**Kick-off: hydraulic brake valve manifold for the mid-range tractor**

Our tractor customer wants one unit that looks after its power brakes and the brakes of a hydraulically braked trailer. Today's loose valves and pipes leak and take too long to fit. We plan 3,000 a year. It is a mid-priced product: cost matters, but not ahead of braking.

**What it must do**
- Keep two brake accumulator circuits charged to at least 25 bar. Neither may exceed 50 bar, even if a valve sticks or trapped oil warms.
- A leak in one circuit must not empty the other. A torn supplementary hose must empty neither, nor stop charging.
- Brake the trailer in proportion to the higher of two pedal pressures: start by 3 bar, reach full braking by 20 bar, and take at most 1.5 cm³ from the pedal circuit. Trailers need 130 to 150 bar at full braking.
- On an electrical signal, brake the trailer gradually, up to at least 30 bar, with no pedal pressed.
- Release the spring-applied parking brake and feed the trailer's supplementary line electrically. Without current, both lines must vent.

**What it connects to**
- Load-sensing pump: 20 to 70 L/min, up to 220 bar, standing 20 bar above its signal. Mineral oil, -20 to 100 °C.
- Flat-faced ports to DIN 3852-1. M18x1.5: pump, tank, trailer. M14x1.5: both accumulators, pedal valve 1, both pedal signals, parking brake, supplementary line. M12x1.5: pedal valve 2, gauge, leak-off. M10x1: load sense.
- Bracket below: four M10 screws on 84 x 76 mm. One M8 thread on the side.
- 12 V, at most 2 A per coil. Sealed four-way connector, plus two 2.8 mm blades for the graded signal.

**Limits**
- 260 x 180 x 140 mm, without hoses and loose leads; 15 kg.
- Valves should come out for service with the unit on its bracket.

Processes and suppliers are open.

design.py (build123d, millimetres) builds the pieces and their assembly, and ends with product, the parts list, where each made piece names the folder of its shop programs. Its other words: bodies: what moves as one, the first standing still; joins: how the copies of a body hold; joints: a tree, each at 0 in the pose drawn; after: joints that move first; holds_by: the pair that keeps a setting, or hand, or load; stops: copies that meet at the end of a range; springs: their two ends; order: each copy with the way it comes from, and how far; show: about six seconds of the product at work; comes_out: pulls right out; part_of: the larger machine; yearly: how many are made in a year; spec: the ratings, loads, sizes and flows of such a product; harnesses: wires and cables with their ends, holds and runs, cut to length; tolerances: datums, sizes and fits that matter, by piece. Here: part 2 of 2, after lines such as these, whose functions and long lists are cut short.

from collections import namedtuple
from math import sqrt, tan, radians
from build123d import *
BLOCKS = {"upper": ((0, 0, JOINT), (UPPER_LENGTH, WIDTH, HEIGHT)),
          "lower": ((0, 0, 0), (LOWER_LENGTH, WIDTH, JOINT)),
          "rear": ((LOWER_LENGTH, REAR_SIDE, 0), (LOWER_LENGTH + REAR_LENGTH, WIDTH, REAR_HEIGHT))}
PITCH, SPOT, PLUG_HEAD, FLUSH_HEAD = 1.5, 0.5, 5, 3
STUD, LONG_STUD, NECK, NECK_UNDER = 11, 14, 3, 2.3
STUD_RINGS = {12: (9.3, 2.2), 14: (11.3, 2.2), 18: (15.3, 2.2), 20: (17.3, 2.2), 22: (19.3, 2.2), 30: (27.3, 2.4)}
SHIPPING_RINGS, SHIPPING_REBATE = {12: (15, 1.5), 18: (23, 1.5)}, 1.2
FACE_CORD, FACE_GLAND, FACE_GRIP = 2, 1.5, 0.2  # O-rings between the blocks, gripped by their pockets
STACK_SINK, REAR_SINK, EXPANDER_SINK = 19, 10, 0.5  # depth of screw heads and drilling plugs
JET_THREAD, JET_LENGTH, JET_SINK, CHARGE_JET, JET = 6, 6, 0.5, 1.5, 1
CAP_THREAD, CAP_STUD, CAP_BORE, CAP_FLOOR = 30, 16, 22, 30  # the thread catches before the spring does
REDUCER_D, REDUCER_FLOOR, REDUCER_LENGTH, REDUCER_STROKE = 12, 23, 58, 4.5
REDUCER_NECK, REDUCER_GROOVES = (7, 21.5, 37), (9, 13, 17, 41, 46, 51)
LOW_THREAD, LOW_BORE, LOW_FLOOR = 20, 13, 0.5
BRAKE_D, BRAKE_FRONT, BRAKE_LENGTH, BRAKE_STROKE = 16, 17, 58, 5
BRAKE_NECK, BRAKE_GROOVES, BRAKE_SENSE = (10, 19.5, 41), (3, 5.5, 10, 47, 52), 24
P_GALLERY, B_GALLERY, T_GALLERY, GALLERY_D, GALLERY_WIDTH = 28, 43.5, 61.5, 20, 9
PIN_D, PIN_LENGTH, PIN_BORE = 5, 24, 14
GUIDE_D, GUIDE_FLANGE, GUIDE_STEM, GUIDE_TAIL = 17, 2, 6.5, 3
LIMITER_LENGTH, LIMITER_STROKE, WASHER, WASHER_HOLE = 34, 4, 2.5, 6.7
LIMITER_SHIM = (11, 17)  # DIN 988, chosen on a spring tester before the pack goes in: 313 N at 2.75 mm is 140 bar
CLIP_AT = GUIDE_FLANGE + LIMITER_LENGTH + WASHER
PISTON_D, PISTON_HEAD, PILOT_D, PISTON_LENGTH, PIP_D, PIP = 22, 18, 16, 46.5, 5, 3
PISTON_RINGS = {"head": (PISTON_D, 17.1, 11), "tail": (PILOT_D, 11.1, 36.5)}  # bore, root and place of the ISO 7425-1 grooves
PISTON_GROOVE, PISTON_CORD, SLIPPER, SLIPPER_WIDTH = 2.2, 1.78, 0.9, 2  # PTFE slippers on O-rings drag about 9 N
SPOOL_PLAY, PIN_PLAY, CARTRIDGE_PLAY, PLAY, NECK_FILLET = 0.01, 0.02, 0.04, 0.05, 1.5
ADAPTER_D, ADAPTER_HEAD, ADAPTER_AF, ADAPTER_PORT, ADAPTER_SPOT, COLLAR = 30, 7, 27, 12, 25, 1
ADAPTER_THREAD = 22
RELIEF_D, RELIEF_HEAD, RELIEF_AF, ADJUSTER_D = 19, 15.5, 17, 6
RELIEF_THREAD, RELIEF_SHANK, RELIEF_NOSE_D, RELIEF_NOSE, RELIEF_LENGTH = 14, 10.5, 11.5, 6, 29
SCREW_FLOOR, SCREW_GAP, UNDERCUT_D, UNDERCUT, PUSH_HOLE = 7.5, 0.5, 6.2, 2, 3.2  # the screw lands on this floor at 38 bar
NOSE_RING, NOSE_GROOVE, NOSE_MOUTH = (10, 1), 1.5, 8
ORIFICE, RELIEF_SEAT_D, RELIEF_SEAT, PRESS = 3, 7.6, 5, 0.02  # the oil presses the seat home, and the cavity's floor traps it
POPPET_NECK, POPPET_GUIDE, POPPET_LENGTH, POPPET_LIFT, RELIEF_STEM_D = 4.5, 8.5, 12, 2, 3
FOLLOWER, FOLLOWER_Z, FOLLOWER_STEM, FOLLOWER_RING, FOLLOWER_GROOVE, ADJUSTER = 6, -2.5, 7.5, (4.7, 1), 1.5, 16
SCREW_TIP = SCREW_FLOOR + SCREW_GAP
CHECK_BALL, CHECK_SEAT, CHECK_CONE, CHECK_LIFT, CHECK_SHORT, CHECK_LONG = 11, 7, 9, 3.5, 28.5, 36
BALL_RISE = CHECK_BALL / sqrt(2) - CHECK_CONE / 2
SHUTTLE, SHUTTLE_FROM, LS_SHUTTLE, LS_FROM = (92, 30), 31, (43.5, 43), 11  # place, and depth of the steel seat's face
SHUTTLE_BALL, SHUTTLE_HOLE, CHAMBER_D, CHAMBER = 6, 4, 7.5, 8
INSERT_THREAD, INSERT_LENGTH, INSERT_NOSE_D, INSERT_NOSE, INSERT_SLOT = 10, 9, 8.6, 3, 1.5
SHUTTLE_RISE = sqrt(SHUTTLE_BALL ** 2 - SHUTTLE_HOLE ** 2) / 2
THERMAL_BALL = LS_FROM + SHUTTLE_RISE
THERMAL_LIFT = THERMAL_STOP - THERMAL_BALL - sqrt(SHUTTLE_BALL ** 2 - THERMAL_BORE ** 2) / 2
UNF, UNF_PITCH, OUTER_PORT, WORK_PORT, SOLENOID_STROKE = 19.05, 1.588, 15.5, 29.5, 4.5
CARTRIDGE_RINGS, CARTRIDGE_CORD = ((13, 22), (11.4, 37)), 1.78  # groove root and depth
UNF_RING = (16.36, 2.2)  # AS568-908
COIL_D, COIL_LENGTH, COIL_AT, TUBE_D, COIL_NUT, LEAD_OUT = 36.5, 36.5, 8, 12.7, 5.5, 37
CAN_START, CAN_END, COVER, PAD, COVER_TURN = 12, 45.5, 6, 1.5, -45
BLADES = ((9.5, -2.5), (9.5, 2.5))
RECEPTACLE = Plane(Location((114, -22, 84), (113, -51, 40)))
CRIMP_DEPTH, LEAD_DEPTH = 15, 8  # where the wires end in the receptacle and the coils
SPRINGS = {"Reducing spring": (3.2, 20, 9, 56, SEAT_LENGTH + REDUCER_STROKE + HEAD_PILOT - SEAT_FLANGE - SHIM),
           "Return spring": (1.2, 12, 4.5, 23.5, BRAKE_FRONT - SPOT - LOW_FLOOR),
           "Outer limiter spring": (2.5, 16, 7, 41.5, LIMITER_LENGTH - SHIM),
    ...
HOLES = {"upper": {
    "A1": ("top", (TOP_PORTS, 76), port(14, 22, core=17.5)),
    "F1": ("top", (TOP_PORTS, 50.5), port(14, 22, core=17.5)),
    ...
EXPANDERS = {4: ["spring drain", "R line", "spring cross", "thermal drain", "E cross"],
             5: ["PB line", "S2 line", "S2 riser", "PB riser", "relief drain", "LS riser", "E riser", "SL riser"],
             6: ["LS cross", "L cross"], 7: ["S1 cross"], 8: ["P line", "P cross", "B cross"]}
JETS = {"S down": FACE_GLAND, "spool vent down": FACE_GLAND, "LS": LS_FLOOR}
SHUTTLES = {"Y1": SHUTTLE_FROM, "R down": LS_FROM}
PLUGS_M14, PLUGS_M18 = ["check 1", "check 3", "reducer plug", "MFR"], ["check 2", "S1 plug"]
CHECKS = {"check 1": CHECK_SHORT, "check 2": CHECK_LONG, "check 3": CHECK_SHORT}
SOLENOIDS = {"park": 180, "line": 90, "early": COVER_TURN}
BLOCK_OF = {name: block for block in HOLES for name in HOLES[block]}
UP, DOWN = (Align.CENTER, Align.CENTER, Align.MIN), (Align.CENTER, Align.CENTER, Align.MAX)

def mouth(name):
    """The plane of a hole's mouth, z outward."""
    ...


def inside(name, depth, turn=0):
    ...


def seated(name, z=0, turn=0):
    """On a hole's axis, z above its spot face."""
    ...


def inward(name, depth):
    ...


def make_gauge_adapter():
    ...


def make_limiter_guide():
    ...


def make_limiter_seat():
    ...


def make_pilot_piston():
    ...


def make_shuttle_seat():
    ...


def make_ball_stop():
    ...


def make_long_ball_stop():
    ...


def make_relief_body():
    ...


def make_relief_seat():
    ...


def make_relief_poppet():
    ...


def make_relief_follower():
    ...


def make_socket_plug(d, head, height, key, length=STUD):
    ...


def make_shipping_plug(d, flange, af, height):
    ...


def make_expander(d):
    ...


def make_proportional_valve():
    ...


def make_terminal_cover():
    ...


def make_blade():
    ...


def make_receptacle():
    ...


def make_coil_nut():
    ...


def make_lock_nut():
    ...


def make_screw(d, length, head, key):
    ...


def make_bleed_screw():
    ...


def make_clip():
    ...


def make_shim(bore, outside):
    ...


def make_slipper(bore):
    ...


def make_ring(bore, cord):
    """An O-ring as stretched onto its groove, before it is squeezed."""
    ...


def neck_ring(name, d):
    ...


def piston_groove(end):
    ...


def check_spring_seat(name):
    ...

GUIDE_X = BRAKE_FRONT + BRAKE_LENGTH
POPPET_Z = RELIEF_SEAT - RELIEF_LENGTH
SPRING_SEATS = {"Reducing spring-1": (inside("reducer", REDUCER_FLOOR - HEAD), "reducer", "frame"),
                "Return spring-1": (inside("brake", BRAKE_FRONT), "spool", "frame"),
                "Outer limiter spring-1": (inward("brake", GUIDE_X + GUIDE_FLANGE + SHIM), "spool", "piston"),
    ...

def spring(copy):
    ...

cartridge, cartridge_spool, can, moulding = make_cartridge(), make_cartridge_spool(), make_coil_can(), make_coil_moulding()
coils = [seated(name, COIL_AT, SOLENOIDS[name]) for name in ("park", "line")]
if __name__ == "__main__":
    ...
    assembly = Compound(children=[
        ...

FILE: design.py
        inward("brake", SPOT + LOW_FLOOR) * Cylinder(PIN_D / 2, PIN_LENGTH, align=UP),  # Reaction pin-1
        spring("Return spring-1"),  # Return spring-1
        inward("brake", GUIDE_X) * make_limiter_guide(),  # Limiter guide-1
        inward("brake", GUIDE_X + GUIDE_FLANGE) * make_shim(*LIMITER_SHIM),  # Limiter shim-1
        spring("Outer limiter spring-1"),  # Outer limiter spring-1
        spring("Inner limiter spring-1"),  # Inner limiter spring-1
        inward("brake", GUIDE_X + CLIP_AT - WASHER) * make_limiter_seat(),  # Limiter seat-1
        inward("brake", GUIDE_X + CLIP_AT) * make_clip(),  # Limiter clip-1
        inward("brake", GUIDE_X + CLIP_AT) * make_pilot_piston(),  # Pilot piston-1
        piston_groove("head") * make_ring(PISTON_RINGS["head"][1], PISTON_CORD),  # Piston head ring-1
        piston_groove("tail") * make_ring(PISTON_RINGS["tail"][1], PISTON_CORD),  # Piston tail ring-1
        piston_groove("head") * make_slipper(PISTON_D),  # Piston head slipper-1
        piston_groove("tail") * make_slipper(PILOT_D),  # Piston tail slipper-1
        *[inside(name, face + CHAMBER - SHUTTLE_RISE) * Sphere(SHUTTLE_BALL / 2) for name, face in SHUTTLES.items()],  # Shuttle ball
        *[inside(name, face) * make_shuttle_seat() for name, face in (SHUTTLES | {"S2 down": LS_FROM}).items()],  # Shuttle seat
        inside("S2 down", THERMAL_BALL) * Sphere(SHUTTLE_BALL / 2),  # Thermal ball-1
        spring("Thermal spring-1"),  # Thermal spring-1
        seated("bleed") * make_bleed_screw(),  # Bleed screw-1

        seated("relief", turn=10) * make_relief_body(),  # Relief body-1
        seated("relief", RELIEF_NOSE / 2 - RELIEF_LENGTH) * make_ring(*NOSE_RING),  # Relief nose ring-1
        seated("relief", -RELIEF_LENGTH) * make_relief_seat(),  # Relief seat-1
        seated("relief", POPPET_Z) * make_relief_poppet(),  # Relief poppet-1
        spring("Relief spring-1"),  # Relief spring-1
        seated("relief", FOLLOWER_Z) * make_relief_follower(),  # Relief follower-1
        seated("relief", FOLLOWER_Z + FOLLOWER / 2) * make_ring(*FOLLOWER_RING),  # Follower ring-1
        seated("relief", SCREW_TIP + ADJUSTER) * make_screw(ADJUSTER_D, ADJUSTER, 0, 3),  # Adjusting screw-1
        seated("relief", RELIEF_HEAD, 12) * make_lock_nut(),  # Lock nut-1

        *[seated(name, BALL_RISE - depth) * Sphere(CHECK_BALL / 2) for name, depth in CHECKS.items()],  # Check ball
        *[spring(f"Check spring-{n}") for n in (1, 2, 3)],  # Check spring
        *[check_spring_seat(name) * make_ball_stop() for name in ("check 1", "check 3")],  # Ball stop
        check_spring_seat("check 2") * make_long_ball_stop(),  # Long ball stop-1
        seated("M1", turn=14) * make_gauge_adapter(),  # Gauge adapter-1
        neck_ring("M1", ADAPTER_THREAD),  # Ring M22-1
        seated("S2 cross") * make_socket_plug(12, 16.8, FLUSH_HEAD + SPOT, 6),  # Plug M12-1
        neck_ring("S2 cross", 12),  # Ring M12-1
        *[seated(name) * make_socket_plug(14, 19, PLUG_HEAD, 6) for name in PLUGS_M14],  # Plug M14
        *[neck_ring(name, 14) for name in PLUGS_M14 + ["relief"]],  # Ring M14
        *[seated(name) * make_socket_plug(18, 24, PLUG_HEAD, 8, LONG_STUD) for name in PLUGS_M18],  # Plug M18
        *[neck_ring(name, 18) for name in PLUGS_M18],  # Ring M18
        *[inside(name, EXPANDER_SINK) * make_expander(4) for name in EXPANDERS[4]],  # Expander 4
        *[inside(name, EXPANDER_SINK) * make_expander(5) for name in EXPANDERS[5]],  # Expander 5
        *[inside(name, EXPANDER_SINK) * make_expander(6) for name in EXPANDERS[6]],  # Expander 6
        *[inside(name, EXPANDER_SINK) * make_expander(7) for name in EXPANDERS[7]],  # Expander 7
        *[inside(name, EXPANDER_SINK) * make_expander(8) for name in EXPANDERS[8]],  # Expander 8
        seated("FR", turn=90) * make_shipping_plug(18, 27, 19, 16),  # Yellow shipping plug-1
        seated("F2") * make_shipping_plug(12, 19, 12, 13.5),  # Red shipping plug-1
        seated("FR", SHIPPING_REBATE / 2) * make_ring(*SHIPPING_RINGS[18]),  # Shipping ring M18-1
        seated("F2", SHIPPING_REBATE / 2) * make_ring(*SHIPPING_RINGS[12]),  # Shipping ring M12-1

        seated("park") * cartridge,  # Park valve-1
        seated("park") * cartridge_spool,  # Park spool-1
        seated("line") * cartridge,  # Line valve-1
        seated("line", SOLENOID_STROKE) * cartridge_spool,  # Line spool-1
        seated("early") * make_proportional_valve(),  # Early valve-1
        seated("early", SOLENOID_STROKE) * cartridge_spool,  # Early spool-1
        seated("early", CAN_END, COVER_TURN) * make_terminal_cover(),  # Terminal cover-1
        *[seated("early", CAN_END + COVER + PAD, COVER_TURN) * Pos(*xy) * make_blade() for xy in BLADES],  # Terminal blade
        *[neck_ring(name, UNF) for name in SOLENOIDS],  # Cartridge neck ring
        *[seated(name, -CARTRIDGE_RINGS[0][1]) * make_ring(CARTRIDGE_RINGS[0][0], CARTRIDGE_CORD) for name in SOLENOIDS],  # Cartridge middle ring
        *[seated(name, -CARTRIDGE_RINGS[1][1]) * make_ring(CARTRIDGE_RINGS[1][0], CARTRIDGE_CORD) for name in SOLENOIDS],  # Cartridge nose ring
        *[place * can for place in coils],  # Coil can
        *[place * moulding for place in coils],  # Coil
        *[seated(name, COIL_AT + COIL_LENGTH) * make_coil_nut() for name in ("park", "line")],  # Coil nut
        RECEPTACLE.location * make_receptacle(),  # Receptacle-1
    ])


def copies(name, count):
    return [f"{name}-{n + 1}" for n in range(count)]


def point(place, x=0, y=0, z=0):
    return [round(v, 3) for v in (place * Pos(x, y, z)).position]


def out(name, sign=1):
    return list(mouth(name).z_dir * sign)


def thread(d, pitch, z0, z1, male=True):
    return {"male": male, "d": d, "pitch": pitch, "from": [0, 0, z0], "to": [0, 0, z1]}


def stud_thread(d, pitch=PITCH, length=STUD):
    return thread(d, pitch, -NECK, -length)


def block_threads(block):
    return [{"male": False, "d": s.d, "pitch": s.extra, "to": point(inside(name, s.depth)),
             "from": point(inside(name, max([0] + [wider.depth for wider in steps if wider.d > s.d])))}
            for name, (_, _, steps) in HOLES[block].items() for s in steps if s.how == "tap"]


def made(name, material, finish, *threads):
    return {name: {"folder": name.lower().replace(" ", "_"), "material": material, "finish": finish, "threads": list(threads)}}


def bought(what, material, finish, *threads, **more):
    return {"bought": what, "material": material, "finish": finish, "threads": list(threads), **more}


def o_ring(bore, cord):
    """90 Shore at ports and joints, 70 Shore on what slides."""
    return {"bought": f"ORING {bore:g}x{cord:g}", "material": "rubber NBR"}


def held(d, size, lands, place=Location(), ra=0.4):
    """The band on a diameter, for each of its lands along the axis."""
    return {"features": [{"at": point(place, z=z), "d": round(d, 3), "size": size, "ra": ra} for z in lands]}


def spool_lands(length, neck, grooves):
    return [z - 1 for z in (*grooves, neck[1], length)]


def slide(name, body, hole, stroke, depth, sign=1, on="frame", **more):
    return {"name": name, "type": "slide", "on": on, "moves": body, "at": point(inside(hole, depth)), "axis": out(hole, sign),
            "range": [0, stroke], **more}


def put(hole, *names, travel=100, sign=1):
    return {"put": list(names), "from": out(hole, sign), "travel": travel}


def ringed(hole, names, *rings):
    """Rolls the O-rings onto a piece, then puts it in its hole."""
    return [{"group": names[0], "steps": [{"put": names}, *[put(hole, ring, sign=-1, travel=60) for ring in rings]]}, put(hole, "@" + names[0])]


def check_valve(n, stop):
    return [put(f"check {n}", copy) for copy in (f"Check ball-{n}", f"Check spring-{n}", stop)]


def expanders(block):
    return [(f"Expander {d}-{n + 1}", name) for d in EXPANDERS for n, name in enumerate(EXPANDERS[d]) if BLOCK_OF[name] == block]


def flow(bar, source, to, bore, opened, shut):
    return {"of": "mineral oil", "bar": bar, "in": point(inside(source, 10)), "out": point(inside(to, 10)), "bore": bore, "open": opened, "shut": shut}


def coil_lead(name, copy):
    place = seated(name, COIL_AT + COIL_LENGTH / 2, SOLENOIDS[name])
    return {"on": copy, "by": "lead", "at": point(place, LEAD_OUT - LEAD_DEPTH), "out": list(Plane(place).x_dir), "row": list(Plane(place).y_dir), "pitch": 4}


IRON, TURNED, TOUGH, HARD = "ductile iron", "free-cutting steel 11SMnPb30", "steel C45", "bearing steel 100Cr6"
DARK, BLACK, BRIGHT = "#77726f phosphated steel", "blackened steel", "zinc steel"
PARK_VALVE = "solenoid cartridge valve 3/2, size 08, pull type, spring return, 250 bar"
LINE_VALVE = "solenoid cartridge valve 3/2, size 08, push type, spring return, 250 bar"
EARLY_VALVE = "proportional reducing cartridge valve, size 08, spring return, 0 to 7 bar, 12 V 15 W"
COIL = "solenoid coil 12 V 17 W with leads"
CARTRIDGE_THREADS = stud_thread(UNF, UNF_PITCH), thread(TUBE_D, 1.27, COIL_AT + COIL_LENGTH - 2, COIL_AT + COIL_LENGTH + COIL_NUT)
PIN_FLOAT = BRAKE_FRONT + PIN_BORE - SPOT - LOW_FLOOR - PIN_LENGTH
SHUTTLE_STROKE = round(CHAMBER - 2 * SHUTTLE_RISE, 2)

product = {
    "name": "Tractor brake valve manifold with trailer brake valve",
    "yearly": 3000,
    "part_of": "tractor",  # bolted on by the four M10 threads underneath, where no port opens
    "pieces": {
        **made("Lower block", IRON, DARK, *block_threads("lower")),
        **made("Upper block", IRON, DARK, *block_threads("upper")),
        **made("Rear block", IRON, DARK, *block_threads("rear")),
        **made("Spring cap", TURNED, DARK, stud_thread(CAP_THREAD, length=CAP_STUD)),
        **made("Low cap", TURNED, DARK, stud_thread(LOW_THREAD)),
        **made("Gauge adapter", TURNED, DARK, stud_thread(ADAPTER_THREAD), thread(ADAPTER_PORT, PITCH, ADAPTER_HEAD, -STUD, False)),
        **made("Relief body", TURNED, BRIGHT, stud_thread(RELIEF_THREAD), thread(ADJUSTER_D, 1, RELIEF_HEAD, SCREW_FLOOR + UNDERCUT, False)),
        **made("Shuttle seat", TOUGH, "steel", thread(INSERT_THREAD, 1, INSERT_NOSE, INSERT_LENGTH)),
        **made("Reducing spool", HARD, "steel"), **made("Brake spool", HARD, "steel"), **made("Relief poppet", HARD, "steel"),
        **made("Pilot piston", TOUGH, "steel"), **made("Relief seat", TOUGH, "steel"),
        **made("Spring seat", TURNED, "steel"), **made("Limiter guide", TURNED, "steel"),
        **made("Limiter seat", TURNED, "steel"), **made("Relief follower", TURNED, "steel"),
        **made("Ball stop", TURNED, "steel"), **made("Long ball stop", TURNED, "steel"),
        **{name: made(name, "spring steel", "steel")[name] for name in SPRINGS},
        "Stack screw M8": {"bought": "ISO4762 M8x55", "finish": BLACK},
        "Stack screw M6": {"bought": "ISO4762 M6x50", "finish": BLACK},
        "Rear screw": {"bought": "ISO4762 M8x90", "finish": BLACK},
        "Adjusting screw": {"bought": "ISO4026 M6x16", "finish": BRIGHT},
        "Lock nut": bought("all-metal collar lock nut M6", "steel", BRIGHT, thread(ADJUSTER_D, 1, 0, 8.6, False)),
        "Reaction pin": bought("hardened and ground parallel pin ISO 8734 5x24", "steel", "steel"),
        "Limiter shim": bought("shim ring DIN 988 11x17x1", "steel", "steel"),
        "Reducer shim": bought("shim ring DIN 988 14x20x1", "steel", "steel"),
        "Dowel": {"bought": "ISO2338 6x16"},
        **{name: bought(f"orifice screw M6x6, bore {bore}", "steel", "steel", thread(JET_THREAD, 1, 0, -JET_LENGTH))
           for name, bore in (("Charging orifice", CHARGE_JET), ("Orifice", JET))},
        "Limiter clip": {"bought": "DIN6799 5"},
        "Check ball": {"bought": "BALL 11"},
        "Shuttle ball": {"bought": "BALL 6"}, "Thermal ball": {"bought": "BALL 6"},
        "Bleed screw": bought("brake bleed screw M8x1", "steel", BRIGHT, thread(8, 1, 4, 14)),
        **{f"Plug M{d}": bought(f"hexagon socket port plug M{d}x1.5", "steel", finish, stud_thread(d, length=length))
           for d, length, finish in ((12, STUD, "steel"), (14, STUD, BRIGHT), (18, LONG_STUD, BRIGHT))},
        **{f"Expander {d}": bought(f"expanding sealing plug {d} mm, 350 bar", "steel", BLACK) for d in EXPANDERS},
        "Yellow shipping plug": bought("threaded shipping plug M18x1.5", "HDPE", "#f2e645 plastic", thread(18, PITCH, 0, -9)),
        "Red shipping plug": bought("threaded shipping plug M12x1.5", "HDPE", "#c0302a plastic", thread(12, PITCH, 0, -9)),
        **{f"Shipping ring M{d}": o_ring(*size) for d, size in SHIPPING_RINGS.items()},
        **{f"Ring M{d}": o_ring(*size) for d, size in STUD_RINGS.items()},
        "Joint ring": o_ring(8, FACE_CORD), "Tank joint ring": o_ring(10, FACE_CORD), "Pilot joint ring": o_ring(25, FACE_CORD),
        "Seat joint ring": o_ring(12, FACE_CORD),
        "Piston head ring": o_ring(17.17, PISTON_CORD), "Piston tail ring": o_ring(10.82, PISTON_CORD),  # AS568-017 and -013
        # Stretched over the piston on a cone, then sized in a sleeve
        **{f"Piston {end} slipper": bought(f"PTFE piston glide ring ISO 7425-1, bore {bore}", "PTFE", "#6b5a45 plastic", flexible=True)
           for end, (bore, _, _) in PISTON_RINGS.items()},
        "Relief nose ring": o_ring(*NOSE_RING), "Follower ring": o_ring(4.5, FOLLOWER_RING[1]),
        "Cartridge neck ring": o_ring(*UNF_RING),
        "Cartridge middle ring": o_ring(12.42, CARTRIDGE_CORD), "Cartridge nose ring": o_ring(10.82, CARTRIDGE_CORD),  # AS568-014 and -013
        "Park valve": bought(PARK_VALVE, "steel", BRIGHT, *CARTRIDGE_THREADS), "Park spool": bought(PARK_VALVE, "steel", "steel"),
        "Line valve": bought(LINE_VALVE, "steel", BRIGHT, *CARTRIDGE_THREADS), "Line spool": bought(LINE_VALVE, "steel", "steel"),
        "Early valve": bought(EARLY_VALVE, "steel", BRIGHT, CARTRIDGE_THREADS[0]), "Early spool": bought(EARLY_VALVE, "steel", "steel"),
        "Terminal cover": bought(EARLY_VALVE, "PA6-GF30", "#7d634c plastic"), "Terminal blade": bought(EARLY_VALVE, "brass", "tin"),
        "Coil can": bought(COIL, "steel", "steel"), "Coil": bought(COIL, "PA6-GF30", "black plastic", grams=140),
        "Coil nut": bought("coil nut 1/2-20 UNF", "steel", BRIGHT, thread(TUBE_D, 1.27, 0, COIL_NUT, False)),
        "Receptacle": bought("sealed four-way receptacle, DTM pattern, with pins", "PA6-GF30", "#8e8f93 plastic"),
    },
    # Spool lands seal by their fit alone, and the relief seat's fit holds its cartridge together
    "tolerances": {
        "Lower block": held(BRAKE_D, "H5", [BRAKE_FRONT + 1, B_GALLERY, T_GALLERY + GALLERY_WIDTH / 2 + 1], inward("brake", 0)),
        "Upper block": held(REDUCER_D, "H5", [REDUCER_FLOOR + 1], inward("reducer", 0)),
        "Brake spool": held(BRAKE_D - SPOOL_PLAY, "h5", spool_lands(BRAKE_LENGTH, BRAKE_NECK, BRAKE_GROOVES)),
        "Reducing spool": held(REDUCER_D - SPOOL_PLAY, "h5", spool_lands(REDUCER_LENGTH, REDUCER_NECK, REDUCER_GROOVES)),
        "Relief body": held(RELIEF_SEAT_D, "H6", [POPPET_Z - RELIEF_SEAT / 2], ra=0.8),
        "Relief seat": held(RELIEF_SEAT_D + PRESS, "h5", [RELIEF_SEAT / 2]),
    },
    # Limiter seat, guide, shim and follower only abut what they move with, held there by springs; the follower need not turn
    "bodies": {
        "frame": ["Lower block-1"],
        "piston": ["Pilot piston-1", "Piston head ring-1", "Piston tail ring-1", "Piston head slipper-1", "Piston tail slipper-1", "Limiter seat-1"],
        "spool": ["Brake spool-1", "Limiter guide-1", "Limiter shim-1", "Limiter clip-1"],
        "pin": ["Reaction pin-1"],
        "reducer": ["Reducing spool-1"],
        "poppet": ["Relief poppet-1"],
        "adjuster": ["Adjusting screw-1", "Relief follower-1", "Follower ring-1"],
        "lock nut": ["Lock nut-1"],
        "shuttle": ["Shuttle ball-1"],
        "sense": ["Shuttle ball-2"],
        "thermal": ["Thermal ball-1"],
        **{name: [ball] for name, ball in zip(CHECKS, copies("Check ball", 3))},
        **{name: [f"{name.title()} spool-1"] for name in SOLENOIDS},
    },
    "joins": [["Relief seat-1", "Relief body-1", "press"],
              *[["Terminal cover-1", blade, "press"] for blade in copies("Terminal blade", 2)],
              *[[dowel, "Lower block-1", "press"] for dowel in copies("Dowel", 4)],
              ["Shuttle seat-1", "Rear block-1", "glue"],  # thread locker, which also seals the threads of seats and orifices
              *[[copy, "Lower block-1", "glue"] for copy in ["Shuttle seat-2", "Shuttle seat-3", "Charging orifice-1", *copies("Orifice", 3)]],
              *[[copy, f"{block.title()} block-1", "crimp"] for block in BLOCKS for copy, _ in expanders(block)]],
    "joints": [
        slide("brake", "piston", "pilot", BRAKE_STROKE, 15),
        slide("limit", "spool", "brake", LIMITER_STROKE, B_GALLERY, -1, "piston", after={"brake": BRAKE_STROKE}),
        slide("float", "pin", "brake", PIN_FLOAT, BRAKE_FRONT + 4, -1, holds_by="load"),  # trailer pressure keeps it on the cap
        slide("reduce", "reducer", "reducer", REDUCER_STROKE, 50),
        slide("relieve", "poppet", "relief", POPPET_LIFT, 18),
        slide("shuttle", "shuttle", "Y1", SHUTTLE_STROKE, SHUTTLE_FROM + CHAMBER - SHUTTLE_RISE, holds_by="load"),
        slide("sense", "sense", "R down", SHUTTLE_STROKE, LS_FROM + CHAMBER - SHUTTLE_RISE, holds_by="load"),
        slide("thermal", "thermal", "S2 down", THERMAL_LIFT, THERMAL_BALL, -1),
        *[slide(name, name, name, CHECK_LIFT, depth) for name, depth in CHECKS.items()],
        *[slide(name, name, name, SOLENOID_STROKE, 0, 1 if name == "park" else -1) for name in SOLENOIDS],
        # 5 bar a turn, from 27 to 38 bar; screwed right in, the poppet keeps 1.5 mm of lift
        {"name": "adjust", "type": "screw", "on": "frame", "moves": "adjuster", "at": point(seated("relief", RELIEF_HEAD)), "axis": out("relief"),
         "pitch": 1, "range": [-360 * SCREW_GAP, 540], "after": {"unlock": 720}, "holds_by": ["Lock nut-1", "Relief body-1"]},
        {"name": "unlock", "type": "screw", "on": "adjuster", "moves": "lock nut", "at": point(seated("relief", RELIEF_HEAD)), "axis": out("relief"),
         "pitch": 1, "range": [0, 8 * 360], "comes_out": True},
    ],
    "stops": [{"joint": joint, "at": at, "between": [f"{a}-1", f"{b}-1"]} for joint, at, a, b in (
        ("brake", 0, "Pilot piston", "Rear block"), ("brake", BRAKE_STROKE, "Pilot piston", "Lower block"),
        ("limit", 0, "Limiter clip", "Limiter seat"), ("limit", LIMITER_STROKE, "Limiter guide", "Pilot piston"),
        ("reduce", 0, "Reducing spool", "Upper block"), ("reduce", REDUCER_STROKE, "Reducing spool", "Spring seat"),
        ("relieve", 0, "Relief poppet", "Relief seat"), ("relieve", POPPET_LIFT, "Relief poppet", "Relief follower"),
        ("adjust", -360 * SCREW_GAP, "Adjusting screw", "Relief body"), ("adjust", 540, "Relief follower", "Relief body"),
        ("float", 0, "Reaction pin", "Low cap"), ("float", PIN_FLOAT, "Reaction pin", "Brake spool"),
        ("shuttle", 0, "Shuttle ball", "Rear block"), ("shuttle", SHUTTLE_STROKE, "Shuttle ball", "Shuttle seat"))]
    + [{"joint": joint, "at": at, "between": pair} for joint, at, *pair in (
        ("sense", 0, "Shuttle ball-2", "Lower block-1"), ("sense", SHUTTLE_STROKE, "Shuttle ball-2", "Shuttle seat-2"),
        ("thermal", 0, "Thermal ball-1", "Shuttle seat-3"), ("thermal", THERMAL_LIFT, "Thermal ball-1", "Lower block-1"))]
    + [{"joint": f"check {n}", "at": at, "between": [f"Check ball-{n}", other]}
       for n, (seat, stop) in enumerate((("Upper", "Ball stop-1"), ("Upper", "Long ball stop-1"), ("Lower", "Ball stop-2")), 1)
       for at, other in ((0, f"{seat} block-1"), (CHECK_LIFT, stop))],
    "springs": [{"copy": copy, "from": [a, point(place)], "to": [b, point(place, z=SPRINGS[copy[:-2]][4])]}
                for copy, (place, a, b) in SPRING_SEATS.items()],
    # The receptacle hangs on the coils' leads. The tractor's fused loom plugs into it, and onto the early valve's two blades.
    "harnesses": [{
        "name": "Solenoids",
        "ends": {"park": coil_lead("park", "Coil-1"), "line": coil_lead("line", "Coil-2"),
                 "x1": {"drawn": "Receptacle-1", "by": "Deutsch 4", "at": point(RECEPTACLE.location, z=CRIMP_DEPTH),
                        "out": list(-RECEPTACLE.z_dir), "row": list(RECEPTACLE.x_dir)}},
        "runs": [{"via": ["park", 96, [130, 29, 97], [125, 8, 92], "x1"], "cover": "conduit 6"},
                 {"via": ["line", 95, [163, 0, 97], [146, -9, 100], "x1"], "cover": "conduit 6"}],
        "wires": [[net, lead, f"x1.{pin}", "0.5 mm2 red", 1.4]
                  for pin, (net, lead) in enumerate((("PARK+", "park.1"), ("PARK-", "park.2"), ("LINE+", "line.1"), ("LINE-", "line.2")), 1)],
    }],
    "order": [
        {"put": ["Lower block-1"]},
        *[put(hole, copy) for copy, hole in expanders("lower")],
        *check_valve(3, "Ball stop-2"), *ringed("check 3", ["Plug M14-2"], "Ring M14-2"),
        *ringed("MFR", ["Plug M14-4"], "Ring M14-4"),
        put("R down", "Shuttle ball-2"), put("R down", "Shuttle seat-2"),
        put("S2 down", "Thermal spring-1"), put("S2 down", "Thermal ball-1"), put("S2 down", "Shuttle seat-3"),
        put("P down", "Charging orifice-1"), *[put(hole, copy) for hole, copy in zip(JETS, copies("Orifice", 3))],
        put("P down", "Dowel-1", "Dowel-2"), put("limiter", "Dowel-3", "Dowel-4"),
        put("brake", "Brake spool-1"), put("brake", "Reaction pin-1"), put("brake", "Return spring-1"),
        *ringed("brake", ["Low cap-1"], "Ring M20-1"),
        {"group": "limiter", "steps": [
            {"put": ["Limiter guide-1"]}, put("limiter", "Inner limiter spring-1"), put("limiter", "Limiter shim-1"),
            put("limiter", "Outer limiter spring-1"), put("limiter", "Limiter seat-1"), {"put": ["Limiter clip-1"], "from": [0, 1, 0], "travel": 15}]},
        put("limiter", "@limiter"),
        {"group": "rear", "steps": [
            {"put": ["Rear block-1"]},
            *[put(hole, copy) for copy, hole in expanders("rear")],
            put("Y1", "Shuttle ball-1"), put("Y1", "Shuttle seat-1"), put("bleed", "Bleed screw-1"),
            *ringed("pilot", ["Pilot piston-1"], "Piston head ring-1", "Piston head slipper-1", "Piston tail ring-1", "Piston tail slipper-1"),
            put("pilot", "Pilot joint ring-1", "Tank joint ring-1", "Joint ring-7")]},
        put("limiter", "@rear"), put("limiter", *copies("Rear screw", 4), travel=110),
        {"group": "upper", "steps": [
            {"put": ["Upper block-1"]},
            *[put(hole, copy) for copy, hole in expanders("upper")],
            *check_valve(1, "Ball stop-1"), *ringed("check 1", ["Plug M14-1"], "Ring M14-1"),
            *check_valve(2, "Long ball stop-1"), *ringed("check 2", ["Plug M18-1"], "Ring M18-1"),
            *ringed("reducer plug", ["Plug M14-3"], "Ring M14-3"), *ringed("S1 plug", ["Plug M18-2"], "Ring M18-2"),
            *ringed("S2 cross", ["Plug M12-1"], "Ring M12-1"), *ringed("M1", ["Gauge adapter-1"], "Ring M22-1"),
            *[put("reducer", copy) for copy in ("Reducing spool-1", "Reducing spring-1", "Reducer shim-1", "Spring seat-1")],
            *ringed("reducer", ["Spring cap-1"], "Ring M30-1"),
            {"group": "relief", "steps": [
                {"put": ["Relief follower-1"]}, put("relief", "Follower ring-1"), put("relief", "Relief body-1"),
                *[put("relief", copy, sign=-1) for copy in ("Relief spring-1", "Relief poppet-1", "Relief seat-1", "Ring M14-5", "Relief nose ring-1")],
                put("relief", "Adjusting screw-1"), put("relief", "Lock nut-1")]},
            put("relief", "@relief")]},
        put("P down", *copies("Joint ring", 6), *copies("Seat joint ring", 2)),
        put("A1", "@upper"), put("A1", *copies("Stack screw M8", 3), *copies("Stack screw M6", 3)),
        *[step for n, (hole, unit) in enumerate({"park": [], "line": [], "early": ["Terminal cover-1", *copies("Terminal blade", 2)]}.items(), 1)
          for step in ringed(hole, [f"{hole.title()} valve-1", f"{hole.title()} spool-1", *unit],
                             *[f"Cartridge {ring} ring-{n}" for ring in ("neck", "middle", "nose")])],
        put("park", "Coil can-1", "Coil-1"), put("park", "Coil nut-1"), put("line", "Coil can-2", "Coil-2"), put("line", "Coil nut-2"),
        put("line", "Receptacle-1"),
        *ringed("FR", ["Yellow shipping plug-1"], "Shipping ring M18-1"), *ringed("F2", ["Red shipping plug-1"], "Shipping ring M12-1"),
    ],
    "show": [{"move": {"unlock": 360}, "seconds": 0.5}, {"move": {"adjust": -90}, "seconds": 0.4}, {"move": {"unlock": 90}, "seconds": 0.4},
             {"move": {"check 1": CHECK_LIFT, "check 2": CHECK_LIFT}, "seconds": 0.7},
             {"move": {"reduce": REDUCER_STROKE, "check 1": 0, "check 2": 0}, "seconds": 1},
             {"move": {"park": SOLENOID_STROKE, "line": SOLENOID_STROKE}, "seconds": 0.7},
             {"move": {"early": SOLENOID_STROKE, "shuttle": SHUTTLE_STROKE}, "seconds": 0.6},
             {"move": {"brake": BRAKE_STROKE, "check 3": CHECK_LIFT, "sense": SHUTTLE_STROKE}, "seconds": 1.2},
             {"move": {"limit": 2.75, "check 3": 0}, "seconds": 0.8},
             {"move": {"brake": 0, "limit": 0, "early": 0, "sense": 0}, "seconds": 1}],
    "spec": {
        "grams": 13400, "volts": 12, "watts": 49,
        "mates": [["Upper block-1", "M14x1.5"], ["Upper block-1", "M12x1.5"], ["Gauge adapter-1", "M12x1.5"], ["Lower block-1", "M12x1.5"],
                  ["Lower block-1", "M18x1.5"], ["Lower block-1", "M10x1"], ["Lower block-1", "M10"], ["Rear block-1", "M14x1.5"],
                  ["Upper block-1", "M8"]],
        "loads": [{"in": "Lower block-1", "bar": 220}, {"in": "Upper block-1", "bar": 220}, {"in": "Rear block-1", "bar": 40}],
        "flows": [flow(220, "P", "FR", 5, {"brake": BRAKE_STROKE, "check 3": CHECK_LIFT}, {"brake": 0, "check 3": CHECK_LIFT}),
                  flow(140, "FR", "T", 5, {"brake": 0}, {"brake": BRAKE_STROKE}),
                  flow(220, "P", "A1", CHARGE_JET, {"reduce": 0, "check 1": CHECK_LIFT}, {"reduce": REDUCER_STROKE, "check 1": CHECK_LIFT}),
                  flow(220, "P", "A2", CHARGE_JET, {"check 2": CHECK_LIFT}, {"check 2": 0}),
                  flow(35, "A1", "L", 2, {"relieve": POPPET_LIFT}, {"relieve": 0}),
                  flow(38, "A2", "L", 2, {"thermal": THERMAL_LIFT}, {"thermal": 0}),
                  flow(140, "FR", "LS", JET, {"sense": SHUTTLE_STROKE}, {"sense": 0}),
                  flow(35, "A1", "PB", 2.5, {"park": SOLENOID_STROKE}, {"park": 0}),
                  flow(220, "P", "SL", JET, {"line": SOLENOID_STROKE}, {"line": 0}),
                  flow(35, "SL", "L", 2.5, {"line": 0}, {"line": SOLENOID_STROKE})],
    },
}
